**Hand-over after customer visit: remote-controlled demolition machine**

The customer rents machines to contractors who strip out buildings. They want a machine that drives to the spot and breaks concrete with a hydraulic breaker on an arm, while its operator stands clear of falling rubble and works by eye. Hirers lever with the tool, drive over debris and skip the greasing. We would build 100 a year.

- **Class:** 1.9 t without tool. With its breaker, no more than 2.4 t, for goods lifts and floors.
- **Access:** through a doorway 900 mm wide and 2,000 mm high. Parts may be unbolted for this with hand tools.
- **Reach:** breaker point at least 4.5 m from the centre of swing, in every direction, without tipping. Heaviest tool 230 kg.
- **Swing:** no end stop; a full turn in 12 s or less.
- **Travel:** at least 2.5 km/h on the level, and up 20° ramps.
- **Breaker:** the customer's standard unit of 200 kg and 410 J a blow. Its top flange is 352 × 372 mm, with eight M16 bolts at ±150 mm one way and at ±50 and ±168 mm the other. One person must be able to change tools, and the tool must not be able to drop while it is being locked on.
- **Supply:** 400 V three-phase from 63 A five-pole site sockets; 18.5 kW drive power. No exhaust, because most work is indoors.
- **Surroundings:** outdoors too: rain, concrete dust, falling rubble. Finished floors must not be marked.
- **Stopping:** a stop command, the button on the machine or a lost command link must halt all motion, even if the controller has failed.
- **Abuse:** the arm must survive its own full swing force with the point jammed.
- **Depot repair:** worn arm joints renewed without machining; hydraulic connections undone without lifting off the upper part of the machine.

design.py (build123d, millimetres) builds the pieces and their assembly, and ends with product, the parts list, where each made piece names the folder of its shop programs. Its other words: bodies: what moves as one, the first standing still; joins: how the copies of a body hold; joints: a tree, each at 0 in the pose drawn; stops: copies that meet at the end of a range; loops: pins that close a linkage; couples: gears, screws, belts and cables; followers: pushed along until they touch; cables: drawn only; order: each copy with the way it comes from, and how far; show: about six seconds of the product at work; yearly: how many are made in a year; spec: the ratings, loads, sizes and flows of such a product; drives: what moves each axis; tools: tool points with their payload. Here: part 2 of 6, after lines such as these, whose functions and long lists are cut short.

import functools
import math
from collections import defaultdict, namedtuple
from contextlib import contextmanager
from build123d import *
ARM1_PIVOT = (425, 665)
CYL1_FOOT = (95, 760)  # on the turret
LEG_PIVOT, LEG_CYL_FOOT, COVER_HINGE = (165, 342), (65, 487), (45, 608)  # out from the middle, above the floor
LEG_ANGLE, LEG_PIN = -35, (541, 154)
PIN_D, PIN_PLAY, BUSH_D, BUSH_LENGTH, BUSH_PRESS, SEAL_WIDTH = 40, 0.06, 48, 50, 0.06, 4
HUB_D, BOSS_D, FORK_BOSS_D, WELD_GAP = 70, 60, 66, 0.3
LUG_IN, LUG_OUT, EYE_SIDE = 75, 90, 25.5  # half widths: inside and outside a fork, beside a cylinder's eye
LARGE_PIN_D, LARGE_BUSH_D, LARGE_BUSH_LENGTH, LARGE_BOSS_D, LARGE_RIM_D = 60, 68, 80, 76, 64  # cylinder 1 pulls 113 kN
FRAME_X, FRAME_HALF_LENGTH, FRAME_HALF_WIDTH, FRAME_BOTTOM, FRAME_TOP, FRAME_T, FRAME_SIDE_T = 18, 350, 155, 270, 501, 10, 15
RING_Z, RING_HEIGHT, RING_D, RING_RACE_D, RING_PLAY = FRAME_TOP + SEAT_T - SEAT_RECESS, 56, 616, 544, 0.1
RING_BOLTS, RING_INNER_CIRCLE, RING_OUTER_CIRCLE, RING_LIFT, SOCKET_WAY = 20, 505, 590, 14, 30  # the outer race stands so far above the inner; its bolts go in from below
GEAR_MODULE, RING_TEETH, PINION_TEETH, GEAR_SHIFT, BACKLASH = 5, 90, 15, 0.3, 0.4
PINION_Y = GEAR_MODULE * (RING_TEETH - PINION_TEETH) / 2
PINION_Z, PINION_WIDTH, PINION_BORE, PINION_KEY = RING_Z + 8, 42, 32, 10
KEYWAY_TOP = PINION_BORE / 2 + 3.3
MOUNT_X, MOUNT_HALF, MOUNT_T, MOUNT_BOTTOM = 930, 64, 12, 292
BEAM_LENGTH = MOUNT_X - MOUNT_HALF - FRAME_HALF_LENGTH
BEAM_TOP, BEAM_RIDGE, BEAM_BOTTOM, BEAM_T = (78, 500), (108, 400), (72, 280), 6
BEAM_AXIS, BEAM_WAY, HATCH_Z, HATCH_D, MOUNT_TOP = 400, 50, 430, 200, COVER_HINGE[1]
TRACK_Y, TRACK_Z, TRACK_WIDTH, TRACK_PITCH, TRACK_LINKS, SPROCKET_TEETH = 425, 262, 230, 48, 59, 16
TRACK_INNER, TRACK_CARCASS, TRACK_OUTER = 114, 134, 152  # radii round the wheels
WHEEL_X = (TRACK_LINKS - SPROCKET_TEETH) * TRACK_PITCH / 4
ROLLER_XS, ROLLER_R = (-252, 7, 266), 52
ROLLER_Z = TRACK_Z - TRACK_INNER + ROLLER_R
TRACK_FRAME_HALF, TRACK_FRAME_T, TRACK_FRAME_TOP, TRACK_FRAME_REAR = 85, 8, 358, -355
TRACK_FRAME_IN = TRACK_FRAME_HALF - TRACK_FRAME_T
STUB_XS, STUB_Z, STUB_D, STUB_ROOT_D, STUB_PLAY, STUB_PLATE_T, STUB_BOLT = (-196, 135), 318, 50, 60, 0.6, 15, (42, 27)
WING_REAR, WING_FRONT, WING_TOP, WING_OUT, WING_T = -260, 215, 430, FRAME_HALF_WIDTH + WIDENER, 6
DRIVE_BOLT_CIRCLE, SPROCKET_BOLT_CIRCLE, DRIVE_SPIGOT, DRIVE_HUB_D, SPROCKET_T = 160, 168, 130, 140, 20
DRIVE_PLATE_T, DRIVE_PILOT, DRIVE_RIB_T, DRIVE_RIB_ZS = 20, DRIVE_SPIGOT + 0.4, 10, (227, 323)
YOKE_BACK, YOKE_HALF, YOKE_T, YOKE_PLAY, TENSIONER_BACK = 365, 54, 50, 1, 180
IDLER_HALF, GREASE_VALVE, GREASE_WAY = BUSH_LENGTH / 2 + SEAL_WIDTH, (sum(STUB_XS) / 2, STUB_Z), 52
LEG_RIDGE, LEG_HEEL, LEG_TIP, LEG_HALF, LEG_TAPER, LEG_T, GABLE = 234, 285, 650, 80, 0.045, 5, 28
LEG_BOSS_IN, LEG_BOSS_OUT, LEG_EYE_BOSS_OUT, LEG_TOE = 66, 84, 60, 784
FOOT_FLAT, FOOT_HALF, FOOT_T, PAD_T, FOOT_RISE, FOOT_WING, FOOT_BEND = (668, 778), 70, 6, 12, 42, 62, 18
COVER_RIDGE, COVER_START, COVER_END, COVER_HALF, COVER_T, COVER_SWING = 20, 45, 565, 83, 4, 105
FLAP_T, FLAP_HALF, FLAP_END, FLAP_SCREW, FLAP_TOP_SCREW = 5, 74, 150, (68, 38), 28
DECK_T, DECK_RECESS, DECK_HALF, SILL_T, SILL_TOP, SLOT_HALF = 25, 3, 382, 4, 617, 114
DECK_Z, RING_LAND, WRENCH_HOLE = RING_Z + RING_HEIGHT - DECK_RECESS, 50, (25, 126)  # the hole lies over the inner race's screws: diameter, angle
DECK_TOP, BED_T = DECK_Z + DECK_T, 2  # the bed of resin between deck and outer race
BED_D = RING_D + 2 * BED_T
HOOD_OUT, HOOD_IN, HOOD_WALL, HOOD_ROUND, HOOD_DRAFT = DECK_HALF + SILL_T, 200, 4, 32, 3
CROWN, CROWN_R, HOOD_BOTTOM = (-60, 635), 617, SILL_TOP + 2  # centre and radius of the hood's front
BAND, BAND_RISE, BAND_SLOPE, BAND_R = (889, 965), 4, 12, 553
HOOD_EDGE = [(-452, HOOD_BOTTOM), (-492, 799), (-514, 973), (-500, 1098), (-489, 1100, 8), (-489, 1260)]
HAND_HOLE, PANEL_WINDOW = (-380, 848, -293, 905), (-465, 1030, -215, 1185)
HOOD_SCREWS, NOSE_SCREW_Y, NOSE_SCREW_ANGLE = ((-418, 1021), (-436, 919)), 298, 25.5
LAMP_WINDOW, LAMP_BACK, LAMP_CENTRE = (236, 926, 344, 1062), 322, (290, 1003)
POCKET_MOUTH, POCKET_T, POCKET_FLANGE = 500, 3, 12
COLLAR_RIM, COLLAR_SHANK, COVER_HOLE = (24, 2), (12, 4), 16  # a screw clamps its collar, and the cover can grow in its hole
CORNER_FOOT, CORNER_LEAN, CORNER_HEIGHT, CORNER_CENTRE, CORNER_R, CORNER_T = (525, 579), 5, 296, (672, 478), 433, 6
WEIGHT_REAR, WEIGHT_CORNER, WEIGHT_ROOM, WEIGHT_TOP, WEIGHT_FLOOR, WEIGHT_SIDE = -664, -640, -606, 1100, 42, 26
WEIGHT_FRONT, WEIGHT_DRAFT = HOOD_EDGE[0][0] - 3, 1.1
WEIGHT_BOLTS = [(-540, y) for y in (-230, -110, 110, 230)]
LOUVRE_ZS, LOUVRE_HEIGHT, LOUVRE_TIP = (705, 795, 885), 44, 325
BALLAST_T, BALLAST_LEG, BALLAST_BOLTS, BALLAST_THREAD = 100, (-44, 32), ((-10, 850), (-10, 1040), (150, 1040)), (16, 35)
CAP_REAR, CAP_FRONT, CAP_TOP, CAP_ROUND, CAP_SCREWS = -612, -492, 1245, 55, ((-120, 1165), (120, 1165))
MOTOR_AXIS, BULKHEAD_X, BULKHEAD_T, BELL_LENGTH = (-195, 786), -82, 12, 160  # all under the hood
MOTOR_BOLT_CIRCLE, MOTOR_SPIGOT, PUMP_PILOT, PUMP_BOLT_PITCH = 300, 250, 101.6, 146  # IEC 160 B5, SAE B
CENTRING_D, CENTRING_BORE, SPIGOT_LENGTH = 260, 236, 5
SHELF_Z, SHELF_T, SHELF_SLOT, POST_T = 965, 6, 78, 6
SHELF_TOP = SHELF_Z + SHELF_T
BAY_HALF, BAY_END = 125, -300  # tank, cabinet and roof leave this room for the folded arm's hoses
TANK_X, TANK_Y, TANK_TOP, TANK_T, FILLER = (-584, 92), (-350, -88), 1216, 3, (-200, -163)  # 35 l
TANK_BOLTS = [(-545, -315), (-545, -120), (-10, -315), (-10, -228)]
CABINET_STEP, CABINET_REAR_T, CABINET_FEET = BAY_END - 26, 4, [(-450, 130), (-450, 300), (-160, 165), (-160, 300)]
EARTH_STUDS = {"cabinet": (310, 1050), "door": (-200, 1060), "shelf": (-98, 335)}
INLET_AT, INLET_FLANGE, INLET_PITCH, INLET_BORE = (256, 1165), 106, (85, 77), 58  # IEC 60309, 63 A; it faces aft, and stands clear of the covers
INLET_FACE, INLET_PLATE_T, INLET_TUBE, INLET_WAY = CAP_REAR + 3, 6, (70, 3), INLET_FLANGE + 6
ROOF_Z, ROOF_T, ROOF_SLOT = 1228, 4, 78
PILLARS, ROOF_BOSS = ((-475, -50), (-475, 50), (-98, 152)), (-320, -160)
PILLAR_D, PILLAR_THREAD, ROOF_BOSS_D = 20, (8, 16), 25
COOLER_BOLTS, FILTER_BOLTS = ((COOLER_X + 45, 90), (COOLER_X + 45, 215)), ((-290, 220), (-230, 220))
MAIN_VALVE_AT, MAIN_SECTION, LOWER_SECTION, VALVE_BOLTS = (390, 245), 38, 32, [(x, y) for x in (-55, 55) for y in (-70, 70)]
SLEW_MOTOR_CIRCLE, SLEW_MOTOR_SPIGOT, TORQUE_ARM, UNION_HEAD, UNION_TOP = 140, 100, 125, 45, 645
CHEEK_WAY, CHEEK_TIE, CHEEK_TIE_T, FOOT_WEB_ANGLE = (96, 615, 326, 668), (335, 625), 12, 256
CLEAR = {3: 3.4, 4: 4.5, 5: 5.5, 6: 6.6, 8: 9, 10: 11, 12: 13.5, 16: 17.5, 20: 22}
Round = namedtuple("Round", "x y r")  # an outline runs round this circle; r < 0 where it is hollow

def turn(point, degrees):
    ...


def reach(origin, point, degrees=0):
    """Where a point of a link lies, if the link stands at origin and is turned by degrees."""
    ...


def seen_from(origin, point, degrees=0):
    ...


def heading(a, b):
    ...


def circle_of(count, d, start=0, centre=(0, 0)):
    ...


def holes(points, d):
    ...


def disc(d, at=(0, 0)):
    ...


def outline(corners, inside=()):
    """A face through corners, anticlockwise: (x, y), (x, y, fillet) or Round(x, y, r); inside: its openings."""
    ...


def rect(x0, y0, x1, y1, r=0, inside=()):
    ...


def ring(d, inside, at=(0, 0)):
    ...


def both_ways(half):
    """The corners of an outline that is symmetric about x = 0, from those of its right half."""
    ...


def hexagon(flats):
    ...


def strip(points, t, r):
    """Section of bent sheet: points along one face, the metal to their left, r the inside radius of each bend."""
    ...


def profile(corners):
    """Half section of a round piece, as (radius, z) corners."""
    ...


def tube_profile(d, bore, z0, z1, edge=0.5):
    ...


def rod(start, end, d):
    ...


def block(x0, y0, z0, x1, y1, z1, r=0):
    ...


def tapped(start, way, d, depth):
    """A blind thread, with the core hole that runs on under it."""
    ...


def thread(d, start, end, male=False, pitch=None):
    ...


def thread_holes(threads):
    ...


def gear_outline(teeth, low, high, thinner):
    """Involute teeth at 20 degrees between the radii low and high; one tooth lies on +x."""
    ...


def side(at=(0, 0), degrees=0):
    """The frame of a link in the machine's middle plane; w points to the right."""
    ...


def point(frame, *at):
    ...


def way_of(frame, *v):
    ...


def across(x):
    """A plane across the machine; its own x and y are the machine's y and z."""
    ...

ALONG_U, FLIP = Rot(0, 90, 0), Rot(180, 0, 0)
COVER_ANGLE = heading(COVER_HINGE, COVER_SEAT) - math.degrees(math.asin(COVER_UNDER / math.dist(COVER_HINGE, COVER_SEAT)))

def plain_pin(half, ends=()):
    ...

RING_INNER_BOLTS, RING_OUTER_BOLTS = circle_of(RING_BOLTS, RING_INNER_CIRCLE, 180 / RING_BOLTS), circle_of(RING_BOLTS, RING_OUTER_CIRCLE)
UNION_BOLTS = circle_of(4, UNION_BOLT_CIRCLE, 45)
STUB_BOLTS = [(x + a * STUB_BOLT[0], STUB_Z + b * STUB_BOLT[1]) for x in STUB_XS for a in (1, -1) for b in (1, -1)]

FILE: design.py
def make_stub_plate():
    """Its two bores set the stub axles' pitch."""
    with BuildPart() as p:
        bores = holes([(x, STUB_Z) for x in STUB_XS], STUB_D) + holes(STUB_BOLTS, CLEAR[16])
        extrude(rect(STUB_XS[0] - 62, STUB_Z - 54, STUB_XS[1] + 62, STUB_Z + 54, 12, bores), STUB_PLATE_T / 2, both=True)
    return p.part


def make_wing_gusset():
    with BuildPart() as p:
        out, top, bottom = WING_OUT - WING_T, WING_TOP - WING_T, FRAME_BOTTOM - 8
        extrude(outline([(FRAME_HALF_WIDTH, bottom), (out, bottom), (out, top, 15), (FRAME_HALF_WIDTH, top)]), WING_T / 2, both=True)
    return p.part


def make_stub_axle():
    """Carries a track frame; z runs outward from the machine's middle."""
    seat, shoulder, end = WING_OUT + STUB_PLATE_T, TRACK_Y - TRACK_FRAME_HALF, TRACK_Y + TRACK_FRAME_HALF - 1
    pilot, root, r = (STUB_D - PIN_PLAY) / 2, STUB_ROOT_D / 2, (STUB_D - STUB_PLAY) / 2
    with BuildPart() as p:
        spigot = [(0, WING_OUT + 4), (pilot - 1, WING_OUT + 4), (pilot, WING_OUT + 5), (pilot, seat), (root, seat)]
        revolve(profile([*spigot, (root, shoulder), (r, shoulder), (r, end - 3), (r - 1.5, end), (0, end)]))
        add(tapped((0, 0, end), (0, 0, -1), 20, 40), mode=Mode.SUBTRACT)
    return p.part


def make_beam_top():
    with BuildPart() as p:
        extrude(across(0) * strip(both_ways([BEAM_RIDGE, BEAM_TOP]), BEAM_T, 14), BEAM_LENGTH)
    return p.part


def beam_seam():
    """The inner edges of the beam's halves meet; the weld fills the vee outside."""
    inner = reach(BEAM_RIDGE, (0, BEAM_T), heading(BEAM_RIDGE, BEAM_TOP))
    return reach(inner, (0, -BEAM_T), heading(BEAM_BOTTOM, BEAM_RIDGE))


def make_beam_bottom():
    with BuildPart() as p:
        seam = (beam_seam()[0], beam_seam()[1] - 0.05)
        extrude(across(0) * strip([(-seam[0], seam[1]), (-BEAM_BOTTOM[0], BEAM_BOTTOM[1]), BEAM_BOTTOM, seam], BEAM_T, 14), BEAM_LENGTH)
    return p.part


# ================================================================ tracks: x and y are the machine's x and z, z runs across from the track's middle
DRIVE_BOLTS, SPROCKET_BOLTS = circle_of(6, DRIVE_BOLT_CIRCLE, 30), circle_of(8, SPROCKET_BOLT_CIRCLE, 22.5)


def make_track_frame_side():
    low, tab = ROLLER_Z + 20, ROLLER_Z - 22
    tabs = [c for x in ROLLER_XS for c in ((x - 72, low, 15), (x - 42, tab, 15), (x + 42, tab, 15), (x + 72, low, 15))]
    nose = [(WHEEL_X + 52, low - 6, 25), (WHEEL_X + 52, TRACK_FRAME_TOP, 62)]
    bores = holes([(x, STUB_Z) for x in STUB_XS], STUB_D) + holes([(x, ROLLER_Z) for x in ROLLER_XS], CLEAR[16])
    bores += [disc(12, GREASE_VALVE), *holes([(x + dx, ROLLER_Z - 6) for x in ROLLER_XS for dx in (-28, 28)] + [(400, low + 14), (490, low + 12)], 9)]
    with BuildPart() as p:
        corners = [(TRACK_FRAME_REAR, low, 10), *tabs, *nose, (TRACK_FRAME_REAR, TRACK_FRAME_TOP)]
        extrude(outline(corners, bores), TRACK_FRAME_T / 2, both=True)
    return p.part


def make_track_frame_top():
    """Forked round the idler."""
    end, fork = WHEEL_X - 12, WHEEL_X - 95
    with BuildPart() as p:
        half = [(TRACK_FRAME_IN, TRACK_FRAME_REAR), (TRACK_FRAME_IN, end), (29, end), (29, fork, 10)]
        extrude(Rot(0, 0, -90) * outline(both_ways(half)), -TRACK_FRAME_T)
    return p.part


def make_drive_plate():
    with BuildPart() as p:
        bores = [disc(DRIVE_PILOT), *holes(DRIVE_BOLTS, CLEAR[12])]
        extrude(outline([Round(0, 0, 104), (255, -32, 10), (255, 84, 10)], bores), DRIVE_PLATE_T / 2, both=True)
    return p.part


def make_drive_rib():
    """Lies flat in the track frame's end, and props the drive plate from both its sides; x runs from the sprocket's axis, y outward."""
    end, plate = WHEEL_X + TRACK_FRAME_REAR, -TRACK_FRAME_HALF
    with BuildPart() as p:
        between = [(end, plate), (end, -TRACK_FRAME_IN), (end + 45, -TRACK_FRAME_IN), (end + 45, TRACK_FRAME_IN), (end, TRACK_FRAME_IN)]
        extrude(outline([(98, plate), *between, (TRACK_INNER + 28, -14, 40), (98, plate + 22, 8)]), DRIVE_RIB_T / 2, both=True)
    return p.part


def make_tensioner_wall():
    with BuildPart() as p:
        extrude(rect(-TRACK_FRAME_IN, TRACK_Z - 36, TRACK_FRAME_IN, TRACK_FRAME_TOP - TRACK_FRAME_T, 0, [disc(CLEAR[16], (0, TRACK_Z)), disc(16, (GREASE_WAY, TRACK_Z))]), -10)
    return p.part


def make_yoke_rail():
    with BuildPart() as p:
        extrude(rect(0, -22, 130, 22), 4, both=True)
    return p.part


def make_axle_tube():
    """Slides on a stub axle, and keeps the frame's sides apart under the clamp bar."""
    with BuildPart() as p:
        extrude(ring(STUB_ROOT_D, [disc(STUB_D)]), 2 * TRACK_FRAME_IN)
    return p.part


def make_clamp_bar():
    """The grease gun reaches the tensioner's valve through its middle hole."""
    with BuildPart() as p:
        bores = holes([(x, STUB_Z) for x in STUB_XS], CLEAR[20]) + holes([(STUB_XS[0] + 65, STUB_Z), (STUB_XS[1] - 65, STUB_Z)], 12) + [disc(26, GREASE_VALVE)]
        extrude(rect(STUB_XS[0] - 52, STUB_Z - 28, STUB_XS[1] + 60, STUB_Z + 28, 6, bores), 5, both=True)
    return p.part


def make_yoke():
    """Lies flat round the idler, whose axle is the y axis; its wings slide between the frame's sides."""
    back, gap = YOKE_BACK - WHEEL_X, IDLER_HALF + 1
    with BuildPart() as p:
        wing = TRACK_FRAME_IN - YOKE_PLAY
        half = [(wing, back, 6), (wing, back + 70, 6), (YOKE_HALF, back + 95, 20), (YOKE_HALF, 28), (gap, 28), (gap, back + 30, 4)]
        extrude(Rot(0, 0, -90) * outline(both_ways(half)), YOKE_T / 2, both=True)
        add([rod((0, -YOKE_HALF, 0), (0, YOKE_HALF, 0), CLEAR[16]), rod((back, 0, 0), (back + 30, 0, 0), 20)], mode=Mode.SUBTRACT)
    return p.part


def make_idler():
    """Its hub takes a bush between two dust seals."""
    half, r = IDLER_HALF, TRACK_INNER
    with BuildPart() as p:
        face = [(BUSH_D / 2, half - 0.5), (BUSH_D / 2 + 0.5, half), (38, half), (42, 25), (r - 18, 25), (r - 16, 21), (r - 2, 21), (r, 19)]
        revolve(profile([(x, -z) for x, z in face] + face[::-1]))
    return p.part


def make_idler_axle():
    with BuildPart() as p:
        add(plain_pin(IDLER_HALF + 1))
        extrude(disc(16), BUSH_LENGTH, both=True, mode=Mode.SUBTRACT)
    return p.part


def make_roller():
    """Two treads, which run outside the track's guide lugs."""
    half, seat = TRACK_FRAME_IN - 1, BUSH_D / 2
    inner = half - BUSH_LENGTH - SEAL_WIDTH
    with BuildPart() as p:
        face = [(seat - 2, inner), (seat, inner), (seat, half - 1), (seat + 1, half), (34, half), (34, half - 6), (ROLLER_R - 2, half - 6)]
        face += [(ROLLER_R, half - 8), (ROLLER_R, 38), (34, 38)]
        revolve(profile([(x, -z) for x, z in face] + face[::-1]))
    return p.part


def make_sprocket():
    step = 360 / SPROCKET_TEETH
    tooth = [((TRACK_INNER, -9.5), 3), ((TRACK_INNER + 14, -3.5), 2.5), ((TRACK_INNER + 14, 3.5), 2.5), ((TRACK_INNER, 9.5), 3)]
    with BuildPart() as p:
        corners = [(*turn((x, y), step * k), r) for k in range(SPROCKET_TEETH) for (x, y), r in tooth]
        extrude(outline(corners, [disc(DRIVE_HUB_D + 1), *holes(SPROCKET_BOLTS, CLEAR[12])]), SPROCKET_T / 2, both=True)
    return p.part


def track_station(link):
    """The frame of a link on the track's cord line: x along it, y outward, from the line between the wheels."""
    cord_r = SPROCKET_TEETH * TRACK_PITCH / (2 * math.pi)
    run, straight, bend = link * TRACK_PITCH, 2 * WHEEL_X, math.pi * cord_r
    for way in (1, -1):
        if run < bend:
            return Pos(-way * WHEEL_X, 0) * Rot(0, 0, math.degrees(run / cord_r) + 90 - 90 * way)
        if run < bend + straight:
            return Pos(way * (run - bend - WHEEL_X), 0) * Rot(0, 0, 90 + 90 * way)
        run -= bend + straight


def make_track():
    """Rubber track 230 x 48 x 59: two staggered rows of tread bars, guide lugs, and windows for the sprocket."""
    oval = lambda r: outline([Round(WHEEL_X, 0, r), Round(-WHEEL_X, 0, r)])
    half, foot = TRACK_WIDTH / 2, TRACK_CARCASS - 3
    bar = Solid.extrude(Pos(0, 0, 12) * outline([(-17, foot), (17, foot), (11, TRACK_OUTER), (-11, TRACK_OUTER)]), (0, 0, half - 12))
    bar = bar.split(Plane((0, TRACK_OUTER, half - 22), z_dir=(0, 2, 1)), Keep.BOTTOM)
    lug = Solid.extrude(outline([(-8, TRACK_INNER - 14), (8, TRACK_INNER - 14), (11, TRACK_INNER + 3), (-11, TRACK_INNER + 3)]), (0, 0, 12))
    window = block(-13, TRACK_INNER - 4, -12, 13, TRACK_CARCASS - 4, 12)
    links = range(TRACK_LINKS)
    with BuildPart() as p:
        extrude(Face(oval(TRACK_CARCASS).outer_wire(), [oval(TRACK_INNER).outer_wire()]), half, both=True)
        bars = [track_station(k + 0.25) * bar for k in links] + [track_station(k + 0.5) * Rot(0, 180, 0) * bar for k in links]
        add(bars + [track_station(k + 0.5) * Pos(0, 0, z) * lug for k in links for z in (-35, 23)])
        add([track_station(k) * window for k in links], mode=Mode.SUBTRACT)
    return p.part


DRIVE_THREADS = [thread(12, (x, y, -TRACK_FRAME_HALF), (x, y, 20 - TRACK_FRAME_HALF)) for x, y in DRIVE_BOLTS]
DRIVE_HUB_THREADS = [thread(12, (x, y, -SPROCKET_T / 2), (x, y, -SPROCKET_T / 2 - 18)) for x, y in SPROCKET_BOLTS]


def make_travel_motor():
    """The fixed half of the travel drive, with its brake valve; z runs outward."""
    face = -TRACK_FRAME_HALF
    with BuildPart() as p:
        revolve(profile([(0, face - 60), (DRIVE_SPIGOT / 2, face - 60, 6), (DRIVE_SPIGOT / 2, face), (93, face), (93, face + 20), (50, face + 20), (50, 20), (0, 20)]))
        add(block(-30, -34, face - 88, 44, 34, face - 60, 6))
        add(thread_holes(DRIVE_THREADS), mode=Mode.SUBTRACT)
    return p.part


def make_travel_hub():
    r, seat, end = DRIVE_HUB_D / 2, -SPROCKET_T / 2, TRACK_FRAME_HALF - 2
    with BuildPart() as p:
        back = 21 - TRACK_FRAME_HALF
        cover = [(r, end, 4), (r - 9, end), (r - 9, end - 3), (0, end - 3)]
        revolve(profile([(50.05, back), (r, back), (r, seat - 18), (96, seat - 18), (96, seat), (r, seat), *cover, (0, 20.2), (50.05, 20.2)]))
        extrude([Pos(x, y, end - 3) * hexagon(17) for x, y in circle_of(2, 70, 90)], 5)
        add(thread_holes(DRIVE_HUB_THREADS), mode=Mode.SUBTRACT)
    return p.part


TENSIONER_LENGTH = YOKE_BACK - TENSIONER_BACK
TENSIONER_THREADS = [thread(16, (0, 0, 0), (0, 0, 30)), thread(20, (0, 0, TENSIONER_LENGTH), (0, 0, TENSIONER_LENGTH + 26), True)]


def make_tensioner():
    """Grease cylinder with a caged recoil spring."""
    with BuildPart() as p:
        coils = [c for k in range(8) for c in ((19, 62 + 14 * k), (26, 62 + 14 * k), (26, 72 + 14 * k), (19, 72 + 14 * k))]
        end = TENSIONER_LENGTH
        revolve(profile([(0, 0), (25, 0), (25, 58), (19, 58), *coils, (19, end - 10), (26, end - 10), (26, end), (10, end), (10, end + 26), (0, end + 26)]))
        add(thread_holes(TENSIONER_THREADS), mode=Mode.SUBTRACT)
    return p.part


def make_grease_valve():
    """Fills the tensioner through its nipple, and lets it off when it is slackened; z = 0 on the track frame."""
    with BuildPart() as p:
        extrude(hexagon(16), 6)
        add([rod((0, 0, -20), (0, 0, 0), 12), rod((0, 0, 6), (0, 0, 9), 6.5)])
    return p.part


# ================================================================ outriggers: x runs outward, y up, z along the pins
HATCH_SCREWS = circle_of(2, HATCH_D - 24, 90, (0, HATCH_Z))


def mirrored(at):
    return [at, (-at[0], at[1])]


def mount_plate(openings, chin=()):
    half = [*chin, Round(*LEG_PIVOT, LEG_PIVOT[1] - MOUNT_BOTTOM), (185, 425, 30), (112, 462, 25), (98, 520, 40), (58, 572, 20), (0, MOUNT_TOP + 3, 40)]
    with BuildPart() as p:
        extrude(outline(both_ways(half), holes(mirrored(LEG_PIVOT), HUB_D + WELD_GAP) + openings), MOUNT_T / 2, both=True)
    return p.part


def make_mount_back():
    """Closes the beam, to which it is welded all round."""
    return mount_plate([disc(BEAM_WAY, (0, BEAM_AXIS))], [(BEAM_BOTTOM[0] + 10, BEAM_BOTTOM[1] - 8, 30)])


def make_mount_front():
    """Its opening lets a hand in to the legs' hoses."""
    way = rect(-66, BEAM_AXIS - 50, 66, BEAM_AXIS + 50, 24)
    return mount_plate([way, *holes(mirrored(LEG_CYL_FOOT), PIN_D + 0.4), *holes(HATCH_SCREWS, 8)])


def make_mount_top():
    """Carries the flap."""
    with BuildPart() as p:
        taps = holes([(0, w * FLAP_TOP_SCREW) for w in (1, -1)], 8)
        extrude(rect(-15, MOUNT_T - MOUNT_HALF, 15, MOUNT_HALF - MOUNT_T, 0, taps), -10)
    return p.part


def make_mount_floor():
    with BuildPart() as p:
        extrude(rect(-115, MOUNT_T - MOUNT_HALF, 115, MOUNT_HALF - MOUNT_T, 0, [disc(16)]), 10)
    return p.part


def make_hatch():
    """Also keeps the leg cylinders' pins in."""
    with BuildPart() as p:
        extrude(ring(HATCH_D, holes(HATCH_SCREWS, CLEAR[8]), (0, HATCH_Z)), 4)
    return p.part


def on_leg(out, up, *fillet):
    """A place that is given out from the machine's middle and above the floor, in the leg's frame."""
    return (*seen_from(LEG_PIVOT, (out, up), LEG_ANGLE), *fillet)


def leg_half(u):
    return LEG_HALF - LEG_TAPER * u


SOLE = PAD_T + FOOT_T
LEG_KNEE = on_leg(684, 88)


def gable(ridge, hand=1):
    """One slope of a leg's or a cover's back."""
    return Plane((0, ridge, 0), x_dir=(1, 0, 0), z_dir=(0, *turn((1, 0), hand * GABLE)))


def make_leg_side():
    """Half of the tapered leg: a flank and one slope of its back; the two halves are butt welded along the ridge."""
    lean = math.degrees(math.atan(LEG_TAPER))
    flank = Pos(0, 0, LEG_HALF) * Rot(0, lean, 0)
    eave = lambda u: LEG_RIDGE - leg_half(u) * math.tan(math.radians(GABLE)) - 14

    def body(inset):
        solid = block(-80, -80, 0, 760, LEG_RIDGE + 10, 2 * LEG_HALF)
        for plane in (Plane(flank), gable(LEG_RIDGE)):
            solid = solid.split(plane.offset(-inset), Keep.BOTTOM)
        return solid.fillet(3 * LEG_T - inset, [e for e in solid.edges() if e.length > 800 and e.center().Y > 0 and e.center().Z > 1])

    foot = [(*LEG_KNEE, 15), on_leg(700, SOLE), on_leg(FOOT_FLAT[1] - 22, SOLE), on_leg(LEG_TOE, SOLE + 10), on_leg(LEG_TOE, 105, 10)]
    back = [(LEG_TIP, eave(LEG_TIP)), (LEG_TIP, LEG_RIDGE + 5), (LEG_HEEL, LEG_RIDGE + 5), (LEG_HEEL, eave(LEG_HEEL)), (112, 120, 60)]
    on_flank = lambda at: (at[0] / math.cos(math.radians(lean)), *at[1:])
    seat = lambda at, d: disc(d + 0.4, reach(on_flank(at), (LEG_T * LEG_TAPER / 2, 0)))
    seam = Plane((0, LEG_RIDGE - LEG_T / math.cos(math.radians(GABLE)), 0), z_dir=(0, *turn((0, 1), GABLE)))
    with BuildPart() as p:
        add(body(0))
        add(body(LEG_T), mode=Mode.SUBTRACT)
        add(block(0, 200, -10, 700, 250, 10).split(seam, Keep.BOTTOM), mode=Mode.SUBTRACT)
        flat = outline([Round(0, 0, 45), *map(on_flank, foot), *back], [seat((0, 0), FORK_BOSS_D), seat(LEG_PIN, BOSS_D)])
        extrude(flank * Pos(0, 0, 5) * flat, -130, mode=Mode.INTERSECT)
    return p.part


def make_leg_other_side():
    with BuildPart() as p:
        add(make_leg_side().mirror(Plane.XY))
    return p.part


LEG_BELLY, LEG_TOE_PLATE = ((78, -18), reach(LEG_KNEE, (-8, 10))), (on_leg(LEG_TOE - 8, SOLE + 10), on_leg(LEG_TOE - 8, 130))


def between_flanks(start, end):
    """A plate that fits between the leg's flanks; x runs from start to end, z to their left."""
    half = lambda at: leg_half(max(at[0], reach(at, (0, LEG_T), heading(start, end))[0])) - LEG_T - 0.05
    length = math.dist(start, end)
    with BuildPart() as p:
        extrude(outline([(0, -half(start)), (length, -half(end)), (length, half(end)), (0, half(start))]), LEG_T)
    return p.part


def make_leg_belly():
    return between_flanks(*LEG_BELLY)


def make_leg_toe_plate():
    return between_flanks(*LEG_TOE_PLATE)


FOOT_MIDDLE, FOOT_BOLT = sum(FOOT_FLAT) / 2, (FOOT_WING - 17, 48)  # bolts: up the wing, from the middle


def foot_line(drop):
    """The foot's underside, or the line that lies drop below it."""
    corner = ((FOOT_FLAT[1] - FOOT_FLAT[0]) / 2, PAD_T)
    half = [reach(corner, (drop * math.tan(math.radians(FOOT_RISE / 2)), -drop)), reach(corner, (FOOT_WING, -drop), FOOT_RISE)]
    return [(-x, y) for x, y in half[::-1]] + half


def foot_bolts():
    """Frames on the underside of the foot's wings, z pointing into the steel."""
    wing = Pos(*foot_line(0)[2]) * Rot(0, 0, FOOT_RISE) * Pos(FOOT_BOLT[0], 0, 0)
    return [Rot(0, a, 0) * wing * Pos(0, 0, w * FOOT_BOLT[1]) * Rot(-90, 0, 0) for a in (0, 180) for w in (1, -1)]

def make_foot():
    with BuildPart() as p:
        extrude(strip(foot_line(0), FOOT_T, FOOT_BEND), FOOT_HALF, both=True)
        add([at * rod((0, 0, -1), (0, 0, FOOT_T + 1), CLEAR[10]) for at in foot_bolts()], mode=Mode.SUBTRACT)
    return p.part


def make_foot_pad():
    with BuildPart() as p:
        extrude(strip(foot_line(PAD_T), PAD_T, FOOT_BEND + FOOT_T), FOOT_HALF, both=True)
        add([at * rod((0, 0, -PAD_T - 1), (0, 0, 1), CLEAR[10]) for at in foot_bolts()], mode=Mode.SUBTRACT)
    return p.part


COVER_PLACE = Pos(*COVER_HINGE) * Rot(0, 0, COVER_ANGLE)


def cover_screws():
    """Frames on the slopes of the cover's back."""
    return [Location(gable(COVER_RIDGE, hand)) * Pos(FLAP_SCREW[0], -hand * FLAP_SCREW[1]) for hand in (1, -1)]


def make_leg_cover():
    low, eave = -78, COVER_RIDGE - COVER_HALF * math.tan(math.radians(GABLE))
    section = strip(both_ways([(COVER_HALF, low - 5), (COVER_HALF, eave), (0, COVER_RIDGE)]), COVER_T, 2 * COVER_T)
    ends = [(COVER_END, eave - 26, 8), (COVER_END, COVER_RIDGE + 5), (COVER_START, COVER_RIDGE + 5), (COVER_START, eave - 26, 8)]
    with BuildPart() as p:
        extrude(ALONG_U * section, COVER_END + 5)
        extrude(outline([(130, low, 25), (330, low, 150), *ends]), 100, both=True, mode=Mode.INTERSECT)
        add([at * rod((0, 0, -COVER_T - 1), (0, 0, 1), CLEAR[8]) for at in cover_screws()], mode=Mode.SUBTRACT)
    return p.part


def flap_screws():
    """Frames on the flap's underside: two on each cover, and two on the mount."""
    on_covers = [Rot(0, a, 0) * COVER_PLACE * at for a in (0, 180) for at in cover_screws()]
    return on_covers + [Pos(0, MOUNT_TOP, w * FLAP_TOP_SCREW) * Rot(-90, 0, 0) for w in (1, -1)]


def flap_body(out):
    """The room under the flap, grown by out: a hipped roof over the mount and the two covers."""
    solid = block(-FLAP_END, 480, -FLAP_HALF, FLAP_END, MOUNT_TOP + out, FLAP_HALF)
    for slope in (Rot(0, a, 0) * COVER_PLACE * Location(gable(COVER_RIDGE, hand)) for a in (0, 180) for hand in (1, -1)):
        solid = solid.split(Plane(slope).offset(out), Keep.BOTTOM)
    return solid


def make_flap():
    """Rubber; the two covers hang on it, and it bends as they rise."""
    with BuildPart() as p:
        add(flap_body(FLAP_T))
        add([flap_body(0)] + [at * rod((0, 0, -1), (0, 0, FLAP_T + 1), COLLAR_SHANK[0]) for at in flap_screws()], mode=Mode.SUBTRACT)
    return p.part


# ================================================================ slew
RING_NIPPLES = [Pos(0, 0, (RING_LIFT + RING_HEIGHT) / 2) * Rot(0, 0, 90 * k + 45) for k in range(4)]
RING_THREADS = [thread(6, point(at, RING_D / 2, 0, 0), point(at, RING_D / 2 - 8, 0, 0)) for at in RING_NIPPLES]
RING_SEAT = RING_HEIGHT - 22  # under the inner race's screw heads


def make_slew_inner_ring():
    pitch = GEAR_MODULE * (RING_TEETH / 2 + GEAR_SHIFT)
    with BuildPart() as p:
        extrude(disc(RING_RACE_D - RING_PLAY), RING_HEIGHT - 8)
        gaps = gear_outline(RING_TEETH, pitch - 0.8 * GEAR_MODULE, pitch + 1.25 * GEAR_MODULE, -BACKLASH)
        extrude([Rot(0, 0, 90) * gaps, *holes(RING_INNER_BOLTS, CLEAR[12])], RING_HEIGHT, mode=Mode.SUBTRACT)
        extrude([Pos(0, 0, RING_SEAT) * f for f in holes(RING_INNER_BOLTS, 20)], RING_HEIGHT, mode=Mode.SUBTRACT)
    return p.part


def make_slew_outer_ring():
    with BuildPart() as p:
        revolve(tube_profile(RING_D, RING_RACE_D, RING_LIFT, RING_HEIGHT, 1.5))
        extrude(holes(RING_OUTER_BOLTS, CLEAR[12]), RING_HEIGHT, mode=Mode.SUBTRACT)
        add(thread_holes(RING_THREADS), mode=Mode.SUBTRACT)
    return p.part


def keyed(d, key, top):
    return (disc(d) + rect(0, -key / 2, top, key / 2)).faces()[0]


def make_pinion():
    pitch = GEAR_MODULE * (PINION_TEETH / 2 + GEAR_SHIFT)
    with BuildPart() as p:
        teeth = gear_outline(PINION_TEETH, pitch - 1.25 * GEAR_MODULE, pitch + GEAR_MODULE, BACKLASH)
        extrude(teeth.fillet_2d(0.38 * GEAR_MODULE, teeth.vertices().sort_by_distance((0, 0, 0))[: 2 * PINION_TEETH]), PINION_WIDTH)
        extrude(keyed(PINION_BORE, PINION_KEY, KEYWAY_TOP), PINION_WIDTH, mode=Mode.SUBTRACT)  # DIN 6885 keyway
    return p.part


SLEW_MOTOR_BOLTS = circle_of(4, SLEW_MOTOR_CIRCLE, 45)
SHAFT_SHORT = 1  # so that the end washer clamps the pinion
SLEW_SHAFT_THREADS = [thread(12, (0, 0, SHAFT_SHORT), (0, 0, 28))]


def make_slew_motor():
    """Orbital motor with brake and crossover relief valves; z = 0 on the deck."""
    with BuildPart() as p:
        revolve(profile([(20, -12), (SLEW_MOTOR_SPIGOT / 2 - 0.02, -12), (SLEW_MOTOR_SPIGOT / 2 - 0.02, 0), (50, 120), (57, 124), (57, 235, 6), (0, 235), (0, 80), (20, 80)]))
        extrude(rect(-66, -66, 66, 66, 14, [disc(60), *holes(SLEW_MOTOR_BOLTS, CLEAR[12])]), 14)
        add(block(-30, 50, 150, 30, 92, 220, 5))
    return p.part


def make_slew_shaft():
    with BuildPart() as p:
        extrude(Pos(0, 0, SHAFT_SHORT) * keyed(PINION_BORE - 0.06, PINION_KEY - 0.06, PINION_BORE / 2 + 3), PINION_WIDTH - SHAFT_SHORT)
        add(rod((0, 0, PINION_WIDTH), (0, 0, DECK_TOP + 79.9 - PINION_Z), 39.94))
        add(thread_holes(SLEW_SHAFT_THREADS), mode=Mode.SUBTRACT)
    return p.part


UNION_FOOT = FRAME_BOTTOM + FRAME_T
UNION_THREADS = [thread(12, (x, y, UNION_FOOT), (x, y, UNION_FOOT + 25)) for x, y in UNION_BOLTS]
TORQUE_BOLTS, LUG_END, LUG_HALF, TORQUE_ARM_T = [(-TORQUE_ARM, y) for y in (-22, 22)], -66, 12, 8


def make_union_body():
    with BuildPart() as p:
        revolve(profile([(0, UNION_FOOT), (62, UNION_FOOT), (62, RING_Z), (35, RING_Z), (35, UNION_FOOT + 48.2), (42, UNION_FOOT + 48.2), (42, UNION_FOOT + 40), (0, UNION_FOOT + 40)]))
        add(block(-70, -28, UNION_FOOT + 35, -45, 28, RING_Z - 25, 4))
        add(block(45, -28, UNION_FOOT + 35, 70, 28, RING_Z - 25, 4))
        add(thread_holes(UNION_THREADS), mode=Mode.SUBTRACT)
    return p.part


def make_union_spindle():
    """A thrust collar keeps it in its body. Its square head carries the ports, the lead of the slip ring, and a lug for the torque arm."""
    with BuildPart() as p:
        add([rod((0, 0, UNION_FOOT + 40.1), (0, 0, RING_Z + 1), 69.94), block(-UNION_HEAD, -UNION_HEAD, RING_Z + 0.1, UNION_HEAD, UNION_HEAD, UNION_TOP, 8)])
        add([rod((0, 0, UNION_FOOT + 40.1), (0, 0, UNION_FOOT + 48.1), 82), block(LUG_END, -LUG_HALF, DECK_TOP - 10, 0, LUG_HALF, DECK_TOP + 16, 3)])
    return p.part


def make_torque_arm():
    """A fork that turns the union's head with the turret, and leaves it free to run out of true."""
    tip, root, jaw = -UNION_HEAD - 3, LUG_END - 3, LUG_HALF + 0.2
    with BuildPart() as p:
        half = [(-TORQUE_ARM - 18, -40, 8), (tip, -40, 8), (tip, -jaw, 2), (root, -jaw, 2)]
        extrude(outline(half + [(x, -y, r) for x, y, r in half[::-1]], holes(TORQUE_BOLTS, CLEAR[10])), TORQUE_ARM_T)
    return p.part


# ================================================================ turret
CHEEK_FRONT = ARM1_PIVOT[0] + 5
MOTOR_BOLTS = circle_of(4, MOTOR_BOLT_CIRCLE, 45, MOTOR_AXIS)
BULKHEAD_IN, BULKHEAD_OUT, CORNER_IN = 62, DECK_HALF - POST_T, HOOD_OUT - CORNER_T
SILL_FRONT, SILL_SLITS = CORNER_CENTRE[0] - CORNER_R + 6, (-240, 100)


def rear_plan(front, half, grow=0):
    """The plan of the counterweight's back, closed at x = front."""
    bow, corner = WEIGHT_REAR - grow, WEIGHT_CORNER - grow
    return [(front, half), (corner + 8, half - 3.5, 55), (bow - 12, 0, 1500), (corner + 8, 3.5 - half, 55), (front, -half)]


def deck_blank():
    front, rear = CORNER_FOOT[0] - 8, rear_plan(HOOD_EDGE[0][0], DECK_HALF, 4)
    slot = [(SILL_FRONT - 12, DECK_HALF), (SILL_FRONT, CORNER_IN), (front, CORNER_IN, 18), (front, SLOT_HALF), (CHEEK_FRONT, SLOT_HALF), (CHEEK_FRONT, LUG_IN - 2), (CHEEK_FRONT - 55, LUG_IN - 2, 15)]
    corners = [(x, -y, *r) for x, y, *r in slot] + slot[::-1] + rear
    ways = [rect(LUG_END - 6, -52, 52, 52, 16), disc(SLEW_MOTOR_SPIGOT, (0, PINION_Y)), disc(WRENCH_HOLE[0], turn((RING_INNER_CIRCLE / 2, 0), WRENCH_HOLE[1]))]
    ways.append(rect(WEIGHT_REAR + 12, -34, WEIGHT_REAR + 46, 34, 16))  # takes a tow hook, and the shackle of the supply cable's grip
    bolts = holes([reach(MAIN_VALVE_AT, at) for at in VALVE_BOLTS], CLEAR[12]) + holes(WEIGHT_BOLTS, CLEAR[16])
    taps = holes(RING_OUTER_BOLTS + [reach((0, PINION_Y), at) for at in SLEW_MOTOR_BOLTS], 12) + holes(TORQUE_BOLTS, 10)
    with BuildPart() as p:
        extrude(outline(corners, ways + bolts + taps), DECK_T)
    return p.part


def make_deck():
    """Its groove holds the outer race's bed."""
    with BuildPart() as p:
        add(deck_blank())
        extrude(ring(BED_D, [disc(BED_D - 2 * RING_LAND)]), DECK_RECESS + BED_T, mode=Mode.SUBTRACT)
    return p.part


def make_ring_bed():
    """Face and pilot of the outer race. Cast in the welded turret's groove round a master ring, for the turret is too large for the mill."""
    with BuildPart() as p:
        extrude(ring(BED_D, [disc(BED_D - 2 * RING_LAND), *holes(RING_OUTER_BOLTS, CLEAR[12])]), BED_T)
        extrude(ring(BED_D, [disc(RING_D)]), -DECK_RECESS)
    return p.part


def make_cheek():
    """Its tail reaches the bulkhead, which takes the arm's load out to the slew ring."""
    tail = BULKHEAD_X + BULKHEAD_T
    with BuildPart() as p:
        corners = [(tail, DECK_TOP), (CHEEK_FRONT, DECK_TOP), Round(*ARM1_PIVOT, 55), Round(*CYL1_FOOT, 56), (5, 658, 60), (tail, 646)]
        extrude(outline(corners, [disc(PIN_D, ARM1_PIVOT), disc(LARGE_PIN_D, CYL1_FOOT), rect(*CHEEK_WAY, 26)]), (LUG_OUT - LUG_IN) / 2, both=True)
    return p.part


def make_cheek_tie():
    """Holds the cheeks together beside the main pivot."""
    with BuildPart() as p:
        extrude(rect(-LUG_IN, DECK_TOP, LUG_IN, CHEEK_TIE[1]), CHEEK_TIE_T)
    return p.part


def make_bulkhead():
    """Carries the motor; notched for the torque arm, and for cylinder 1 with its hoses."""
    half = [(44, DECK_TOP + 12, 6), (44, DECK_TOP), (BULKHEAD_OUT, DECK_TOP), (BULKHEAD_OUT, SHELF_Z)]
    notch = [(SHELF_SLOT, SHELF_Z), (SHELF_SLOT, 848, 45), (-BULKHEAD_IN, 848, 45), (-BULKHEAD_IN, SHELF_Z)]
    with BuildPart() as p:
        bores = [disc(CENTRING_D + 1, MOTOR_AXIS), *holes(MOTOR_BOLTS, CLEAR[16]), rect(105, 795, 295, 920, 40)]
        extrude(outline(half + notch + both_ways(half)[len(half) :], bores), BULKHEAD_T / 2, both=True)
    return p.part


def make_post():
    """Carries the shelf and the back of a hood half."""
    with BuildPart() as p:
        corners = [(-435, DECK_TOP), (-365, DECK_TOP), (-365, SHELF_TOP + 10, 30), (-392, 1045, 15), (-465, 1045, 15), (-465, 880, 40), (-435, 800, 100)]
        extrude(outline(corners, holes(HOOD_SCREWS, CLEAR[8])), POST_T / 2, both=True)
    return p.part


def make_cover_pad():
    """Backs the hood at its raised band and at its nose."""
    with BuildPart() as p:
        extrude(ring(COLLAR_RIM[0], [disc(CLEAR[8])]), BAND_RISE)
    return p.part


RETURN_WAY, RETURN_HOLE = (-420, 10), 50


def make_shelf():
    rear, half = -585, BULKHEAD_OUT
    slot = [(-290, SHELF_SLOT, 25), (-66, SHELF_SLOT), (-66, half, 6), (-475, half), (-500, 340), (rear, 340, 20)]
    notch = [(rear, BALLAST_LEG[1] + 6), *((WEIGHT_ROOM + BALLAST_T + 6, y, 10) for y in (BALLAST_LEG[1] + 6, BALLAST_LEG[0] - 6)), (rear, BALLAST_LEG[0] - 6)]
    right = [(rear, -340, 20), (-500, -340), (-475, -half), (-80, -half), (15, -345, 10), (15, -205, 10), (-40, -195, 10), (-40, -SHELF_SLOT), (-290, -SHELF_SLOT, 25)]
    bolts = holes(CABINET_FEET + TANK_BOLTS + list(COOLER_BOLTS + FILTER_BOLTS + PILLARS), CLEAR[8]) + [disc(CLEAR[6], EARTH_STUDS["shelf"])]
    with BuildPart() as p:
        extrude(outline(right + slot + notch, [disc(RETURN_HOLE, RETURN_WAY), *bolts]), SHELF_T)
    return p.part


def make_grommet():
    seat, lip, bore = RETURN_HOLE / 2, RETURN_HOLE / 2 + 4, 18
    with BuildPart() as p:
        revolve(profile([(bore, -3), (seat - 1, -3), (seat + 0.8, 0), (seat, 0), (seat, SHELF_T), (lip, SHELF_T), (lip, SHELF_T + 3, 2), (bore, SHELF_T + 3)]))
    return p.part


def make_sill():
    with BuildPart() as p:
        top = CORNER_CENTRE[0] - math.sqrt((CORNER_R + 1) ** 2 - (SILL_TOP - CORNER_CENTRE[1]) ** 2)
        corners = [(HOOD_EDGE[0][0] + 4, DECK_Z), (SILL_FRONT, DECK_Z), (top - 2, SILL_TOP), (HOOD_EDGE[0][0] + 4, SILL_TOP)]
        extrude(outline(corners, [disc(7, (SILL_FRONT - 8, SILL_TOP - 12))]), SILL_T / 2, both=True)
        extrude([rect(x - 3, DECK_TOP - 12, x + 3, SILL_TOP + 5, 2.5) for x in SILL_SLITS], SILL_T, both=True, mode=Mode.SUBTRACT)
    return p.part


CORNER_FACE = Plane((CORNER_FOOT[0], 0, CORNER_FOOT[1]), x_dir=(0, 1, 0), z_dir=(math.cos(math.radians(CORNER_LEAN)), 0, math.sin(math.radians(CORNER_LEAN))))
CORNER_BEND, KEYHOLE = 14, (380, 722)


def make_right_corner():
    t, flat = CORNER_T, CORNER_BEND + CORNER_T + 2
    section = strip([(-320, -HOOD_OUT), (0, -HOOD_OUT), (0, -SLOT_HALF)], t, CORNER_BEND)
    lean = Pos(CORNER_FOOT[0], 0, CORNER_FOOT[1]) * Rot(0, -CORNER_LEAN, 0)
    low, high = (reach(CORNER_FOOT, (-flat, up), CORNER_LEAN) for up in (0, CORNER_HEIGHT))
    with BuildPart() as p:
        extrude(lean * section, CORNER_HEIGHT)
        extrude(side() * Pos(0, 0, CORNER_IN) * outline([(200, DECK_Z), low, reach(low, (0, 30), CORNER_LEAN), (200, 700)]), t)
        extrude(side() * Pos(0, 0, CORNER_IN - 1) * rect(100, 400, low[0], DECK_Z), 10, mode=Mode.SUBTRACT)
        extrude(side() * Pos(0, 0, CORNER_IN - 1) * (rect(100, 500, high[0], 950) - disc(2 * CORNER_R, CORNER_CENTRE)), 10, mode=Mode.SUBTRACT)
        notch = outline([(-SLOT_HALF + 5, 152), (-SLOT_HALF + 5, 320), (-HOOD_IN, 320), (-182, 176, 18)])
        extrude([CORNER_FACE * f for f in (notch, *holes([(-208, 58), (-208, 162), (-232, 262), (-335, 252)], 10))], -t, mode=Mode.SUBTRACT)
        marks = [disc(34, KEYHOLE), Pos(*KEYHOLE) * rect(-4, -27, 4, 0, 3.5), *holes([(308, 670), (308, 630), (366, 672), (366, 635), (436, 654), (436, 743)], 7)]
        extrude([side() * Pos(0, 0, CORNER_IN) * f for f in marks], t, mode=Mode.SUBTRACT)
    return p.part


def make_left_corner():
    with BuildPart() as p:
        add(make_right_corner().mirror(Plane.XZ))
    return p.part


def make_lifting_eye():
    """Forged weld-on eye; its back lies on z = 0."""
    with BuildPart() as p:
        path = outline([Round(20, 0, 22), Round(-20, 0, 22)]).outer_wire()
        loop = Solid.sweep(Plane(path @ 0, z_dir=path % 0) * disc(16), path)
        add(Pos(0, 0, 16) * Rot(55, 0, 0) * loop)
        split(bisect_by=Plane.XY)
    return p.part


TAB_T = 4


def nose_screw(hand):
    """The frame of the screw in the hood's nose, on the hood's outer face; hand is -1 on the right."""
    r = CROWN_R - (NOSE_SCREW_Y - HOOD_IN) * math.tan(math.radians(HOOD_DRAFT))
    x, z = reach(CROWN, (r, 0), NOSE_SCREW_ANGLE)
    return Pos(x, hand * NOSE_SCREW_Y, z) * Rot(0, 90 - NOSE_SCREW_ANGLE, 0) * Rot(-hand * HOOD_DRAFT, 0, 0)


def tab_seat(hand):
    """The frame on a hood tab's face, its x along the tab; and how far that face runs to the bend, and how far it is bent."""
    screw = nose_screw(hand) * Pos(0, 0, -HOOD_WALL - BAND_RISE - 0.045)
    out, back = way_of(screw, 0, 0, 1), CORNER_FACE.offset(-CORNER_T)
    seat = Plane(screw.position, x_dir=out.cross(back.z_dir).cross(out), z_dir=out)
    return Location(seat), -back.to_local_coords(seat.origin).Z / seat.x_dir.dot(back.z_dir), out.get_angle(back.z_dir)


def make_hood_tab():
    """Welded behind the corner."""
    _, run, bend = tab_seat(1)
    with BuildPart() as p:
        extrude(side() * strip([(-16, 0), (run, 0), reach((run, 0), (40, 0), -bend)][::-1], TAB_T, 2 * TAB_T), 20, both=True)
        extrude(disc(CLEAR[8]), -TAB_T, mode=Mode.SUBTRACT)
    return p.part


# ================================================================ covers: x and y are the machine's x and z, z runs outward
def hood_body(inset, inner_edge=HOOD_IN):
    """The room that a hood half encloses, this far inside its outer face."""
    slope = math.tan(math.radians(HOOD_DRAFT))
    radius = lambda z: CROWN_R - inset / math.cos(math.radians(HOOD_DRAFT)) - (z - HOOD_IN) * slope
    top, rise = HOOD_OUT - inset, BAND_RISE / math.tan(math.radians(BAND_SLOPE))
    section = lambda start: outline([(start, inner_edge), (radius(inner_edge), inner_edge), (radius(top), top, HOOD_ROUND - inset), (start, top)])
    back = -inset * math.tan(math.radians(BAND_SLOPE / 2))
    band = outline([(BAND[0] - rise - back, top), (BAND[1] + rise + back, top), (BAND[1] + back, top + BAND_RISE), (BAND[0] - back, top + BAND_RISE)])
    band_end = profile([(0, top), (BAND_R + rise + back, top), (BAND_R + back, top + BAND_RISE), (0, top + BAND_RISE)])
    with BuildPart() as p:
        nose = Pos(*CROWN) * Solid.revolve(Rot(0, 0, -10) * (Plane.XZ * section(0)), 100, Axis.Z)
        flank = Solid.extrude(across(CROWN[0]) * Pos(CROWN[1], 0) * section(-100), (-600, 0, 0))
        add([nose, flank, block(CROWN[0], CROWN[1] - 100, inner_edge, CROWN[0] + 500, CROWN[1], top)])
        rib = Solid.extrude(across(CROWN[0] - 600) * band, (1300, 0, 0))
        add(rib & (Pos(*CROWN) * Solid.revolve(band_end, 360, Axis.Z) + block(CROWN[0] - 600, 800, top, CROWN[0], 1100, top + BAND_RISE)))
    return p.part


CORNER_TOP, HOOD_CHIN = CORNER_FOOT[1] + CORNER_HEIGHT + 2, 474


def hood_outline():
    """The trimmed flank, seen from the side."""
    corner = (disc(2 * CORNER_R + 6, CORNER_CENTRE) & rect(0, 500, 700, CORNER_TOP)) + rect(HOOD_CHIN, 820, 700, CORNER_TOP)
    return (outline([(600, HOOD_BOTTOM), (600, 1260), *HOOD_EDGE[::-1]]) - corner).faces()[0]


def hood(openings):
    y0, z0, y1, z1 = LAMP_WINDOW
    screw = side().inverse() * nose_screw(-1)
    with BuildPart() as p:
        add(hood_body(0))
        add(hood_body(HOOD_WALL, HOOD_IN - 5), mode=Mode.SUBTRACT)
        extrude(hood_outline(), HOOD_OUT + 10, mode=Mode.INTERSECT)
        extrude([Pos(0, 0, HOOD_OUT - 12) * f for f in (*openings, *holes(HOOD_SCREWS, COVER_HOLE))], 20, mode=Mode.SUBTRACT)
        extrude(across(LAMP_BACK) * rect(z0, y0, z1, y1, 10), 200, mode=Mode.SUBTRACT)
        add(screw * rod((0, 0, -10), (0, 0, 5), COVER_HOLE), mode=Mode.SUBTRACT)
    return p.part


@functools.cache
def make_right_hood():
    return hood([rect(*HAND_HOLE, 8)])


@functools.cache
def make_left_hood():
    with BuildPart() as p:
        add(hood([rect(*PANEL_WINDOW, 20)]).mirror(Plane.XY))
    return p.part


def pocket_room(grow, start, rounded=True):
    """The lamp's room behind the hood's window, with 1 degree of draft."""
    y0, z0, y1, z1 = LAMP_WINDOW
    section = lambda x, out: (across(x) * rect(z0 - out, y0 - out, z1 + out, y1 + out, rounded * (10 + out))).outer_wire()
    return Solid.make_loft([section(x, grow - (POCKET_MOUTH - x) * math.tan(math.radians(1))) for x in (start, POCKET_MOUTH)], True)


def pocket_body():
    """The pocket with its flange, before it is hollowed."""
    flange = pocket_room(POCKET_FLANGE, LAMP_BACK, False) - hood_body(HOOD_WALL + POCKET_T)
    return (pocket_room(POCKET_T, LAMP_BACK - POCKET_T) + flange) & hood_body(HOOD_WALL + 0.1)


def make_right_lamp_pocket():
    """Bonded behind the hood's window by its flange."""
    bores = [(LAMP_WINDOW[1] + 18, LAMP_CENTRE[0], 10)] + [(LAMP_CENTRE[1], LAMP_CENTRE[0] + y, CLEAR[6]) for y in (-25, 25)]
    with BuildPart() as p:
        add(pocket_body())
        add([pocket_room(0, LAMP_BACK)] + [rod((LAMP_BACK - 5, y, z), (LAMP_BACK, y, z), d) for y, z, d in bores], mode=Mode.SUBTRACT)
    return p.part


def make_left_lamp_pocket():
    with BuildPart() as p:
        add(make_right_lamp_pocket().mirror(Plane.XY))
    return p.part


LAMP_THREADS = [thread(6, (x, 0, 0), (x, 0, 14)) for x in (-25, 25)]


def make_lamp():
    with BuildPart() as p:
        loft([rect(-38, -38, 38, 38, 10), Pos(0, 0, 40) * rect(-47, -50, 47, 50, 12)])
        extrude(Pos(0, 0, 40) * rect(-47, -50, 47, 50, 12), 22)
        extrude(Pos(0, 0, 62) * rect(-38, -41, 38, 41, 8), -8, mode=Mode.SUBTRACT)
        add(thread_holes(LAMP_THREADS), mode=Mode.SUBTRACT)
    return p.part


def make_lamp_glass():
    with BuildPart() as p:
        extrude(Pos(0, 0, 54) * rect(-38, -41, 38, 41, 8), 11)
        fillet(p.edges().group_by(Axis.Z)[-1], 3)
    return p.part


def cap_body(inset, front=CAP_FRONT, bottom=WEIGHT_TOP + 2):
    """The room that the rear cap encloses, this far inside its outer face; in the machine's frame."""
    slope = math.tan(math.radians(HOOD_DRAFT))
    solid = block(CAP_REAR + inset, -450, bottom, front, 450, CAP_TOP + 50)
    for at, way in (((0, 0, CAP_TOP), (-slope, 0, 1)), ((0, HOOD_OUT - 2, 0), (-slope, 1, 0)), ((0, 2 - HOOD_OUT, 0), (-slope, -1, 0))):
        solid = solid.split(Plane(Vector(at) + (CAP_FRONT, 0, 0), z_dir=way).offset(-inset), Keep.BOTTOM)
    solid = solid.fillet(CAP_ROUND - inset, [e for e in solid.edges() if e.center().X < CAP_REAR + 10 and abs(e.center().Y) > 300])
    return solid.fillet(HOOD_ROUND - 6 - inset, [e for e in solid.edges() if e.center().Z > CAP_TOP - 15 and e.center().X < front - 1])


def inlet_notch():
    return rect(INLET_AT[0] - INLET_WAY / 2, WEIGHT_TOP - 15, INLET_AT[0] + INLET_WAY / 2, INLET_AT[1] + INLET_WAY / 2, 10)


def make_rear_cap():
    with BuildPart() as p:
        add(cap_body(0))
        add(cap_body(HOOD_WALL, CAP_FRONT + 5, WEIGHT_TOP - 5), mode=Mode.SUBTRACT)
        add([rod((CAP_REAR, y, z), (CAP_REAR + 10, y, z), COVER_HOLE) for y, z in CAP_SCREWS], mode=Mode.SUBTRACT)
        extrude(across(CAP_REAR) * inlet_notch(), CAP_ROUND, mode=Mode.SUBTRACT)
    return p.part


def louvre(z, inner, hand, grow, x):
    """One leaf-shaped louvre, seen from behind."""
    top = z + LOUVRE_HEIGHT
    corners = [(inner + 14 - grow, z - grow, 7 + grow), Round(LOUVRE_TIP, z + 7, 7 + grow), (190, top + grow, 400), (inner - grow, top + grow, 9 + grow)]
    return across(x) * (outline(corners) if hand > 0 else Rot(0, 180, 0) * outline(corners))


def weight_envelope(front):
    """The counterweight's outside, from its back to x = front: open louvres on the left before the cooler, blind ones on the right, and a recess over the towing slot."""
    plan = lambda grow: Solid.extrude(Pos(0, 0, DECK_TOP) * outline(rear_plan(front, HOOD_OUT, grow)), (0, 0, WEIGHT_TOP - DECK_TOP + 10))
    with BuildPart() as p:
        add(plan(0))
        split(bisect_by=Plane((HOOD_EDGE[3][0] - 3, 0, WEIGHT_TOP), z_dir=(-math.tan(math.radians(2 * WEIGHT_DRAFT)), 0, 1)), keep=Keep.BOTTOM)
        for k, z in enumerate(LOUVRE_ZS):
            leaf = lambda hand: Solid.make_loft([louvre(z, 24 if k else 66, hand, grow, x).outer_wire() for grow, x in ((0, WEIGHT_ROOM), (5, WEIGHT_REAR - 4))], True)
            add([leaf(1), leaf(-1) - plan(-12)], mode=Mode.SUBTRACT)
        scoop = [across(x) * outline([(-w, DECK_TOP - 5), (w, DECK_TOP - 5), (w - 8, top, 22), (8 - w, top, 22)]) for x, w, top in ((WEIGHT_REAR + 36, 40, 660), (WEIGHT_REAR - 4, 56, 775))]
        loft(scoop, ruled=True, mode=Mode.SUBTRACT)
    return p.part


def weight_core():
    """What the core keeps free: the room of the cooler, and all before the hood's edge."""
    front, half = WEIGHT_FRONT + 5, HOOD_OUT - WEIGHT_SIDE
    room = outline([(front, half), (WEIGHT_ROOM, half - 4, 22), (WEIGHT_ROOM, 4 - half, 22), (front, -half)])
    floor = Plane((WEIGHT_FRONT, 0, DECK_TOP + WEIGHT_FLOOR - 6), z_dir=(math.tan(math.radians(1.5)), 0, 1))
    edge = [(x - 3, z) for x, z in HOOD_EDGE[:4]]
    with BuildPart() as p:
        add(Solid.extrude(Pos(0, 0, DECK_TOP) * room, (0, 0, 600)).split(floor))
        extrude(side() * outline([(0, HOOD_BOTTOM), (0, WEIGHT_TOP + 20), (edge[-1][0] + 2, WEIGHT_TOP + 20), *edge[::-1]]), 400, both=True)
    return p.part


def make_counterweight():
    with BuildPart() as p:
        add(weight_envelope(WEIGHT_FRONT))
        add(weight_core(), mode=Mode.SUBTRACT)
        add([rod((x, y, DECK_TOP), (x, y, DECK_TOP + WEIGHT_FLOOR + 5), 16) for x, y in WEIGHT_BOLTS], mode=Mode.SUBTRACT)
        add([hole for at in BALLAST_BOLTS for hole in tapped((WEIGHT_ROOM, *at), ASTERN, *BALLAST_THREAD)], mode=Mode.SUBTRACT)
    return p.part


def make_ballast():
    """The counterweight's inner part, thicker than iron casts soundly. It fills the room behind the cabinet, and that between motor and cooler."""
    (right, left), bottom, ledge, shoulder, top = BALLAST_LEG, DECK_TOP + WEIGHT_FLOOR + 8, SHELF_TOP + 12, INLET_AT[1] - INLET_WAY / 2 - 4, CAP_SCREWS[0][1] - 24
    inner, step, outer = TANK_Y[1] + 8, INLET_AT[0] - INLET_WAY / 2 - 6, DECK_HALF - 54
    corners = [(right, bottom), (left, bottom), (left, ledge), (outer, ledge), (outer, shoulder), (step, shoulder), (step, top), (inner, top), (inner, ledge), (right, ledge)]
    with BuildPart() as p:
        extrude(outline([(*at, 10) for at in corners], holes(BALLAST_BOLTS, CLEAR[16])), BALLAST_T)
    return p.part


def make_cover_collar():
    with BuildPart() as p:
        extrude(disc(COLLAR_SHANK[0]), COLLAR_SHANK[1])
        extrude(Pos(0, 0, COLLAR_SHANK[1]) * disc(COLLAR_RIM[0]), COLLAR_RIM[1])
        extrude(disc(8.4), 10, mode=Mode.SUBTRACT)
    return p.part


def make_roof():
    """Closes the top between the hood halves but for the arm's bay, and holds the rear cap. On the right it ends behind the filler, where the tank's top goes on."""
    rear, half, top, bay = CAP_REAR + HOOD_WALL, HOOD_IN - 3, ROOF_Z + ROOF_T, BAY_HALF + 8
    with BuildPart() as p:
        extrude(side() * strip([(CROWN[0], top), (rear, top), (rear, CAP_SCREWS[0][1] - 20)], ROOF_T, 8 * ROOF_T), half, both=True)
        slot = [(BAY_END, ROOF_SLOT, 20), (-440, ROOF_SLOT, 30), (-440, -ROOF_SLOT, 30), (BAY_END, -ROOF_SLOT, 20)]
        right = [(BAY_END, -bay, 20), (FILLER[0] - 45, -bay, 15), (FILLER[0] - 45, -HOOD_IN), (0, -HOOD_IN)]
        openings = [outline([(0, bay), (BAY_END, bay, 20), *slot, *right]), *holes([*PILLARS, ROOF_BOSS], CLEAR[8])]
        extrude([Pos(0, 0, ROOF_Z) * f for f in openings], ROOF_T, mode=Mode.SUBTRACT)
        add([rod((rear, y, z), (rear + ROOF_T, y, z), CLEAR[8]) for y, z in CAP_SCREWS], mode=Mode.SUBTRACT)
    return p.part

def make_pillar():
    height = ROOF_Z - SHELF_TOP
    with BuildPart() as p:
        extrude(disc(PILLAR_D), height)
        add(tapped((0, 0, 0), (0, 0, 1), *PILLAR_THREAD) + tapped((0, 0, height), (0, 0, -1), *PILLAR_THREAD), mode=Mode.SUBTRACT)
    return p.part


# ================================================================ power unit; z runs forward from the bulkhead's rear face
PUMP_FACE, MOTOR_FLANGE_T = BULKHEAD_T + BELL_LENGTH, 18
PUMP_THREADS = [thread(12, (0, y, PUMP_FACE), (0, y, PUMP_FACE - 22)) for y in (-PUMP_BOLT_PITCH / 2, PUMP_BOLT_PITCH / 2)]
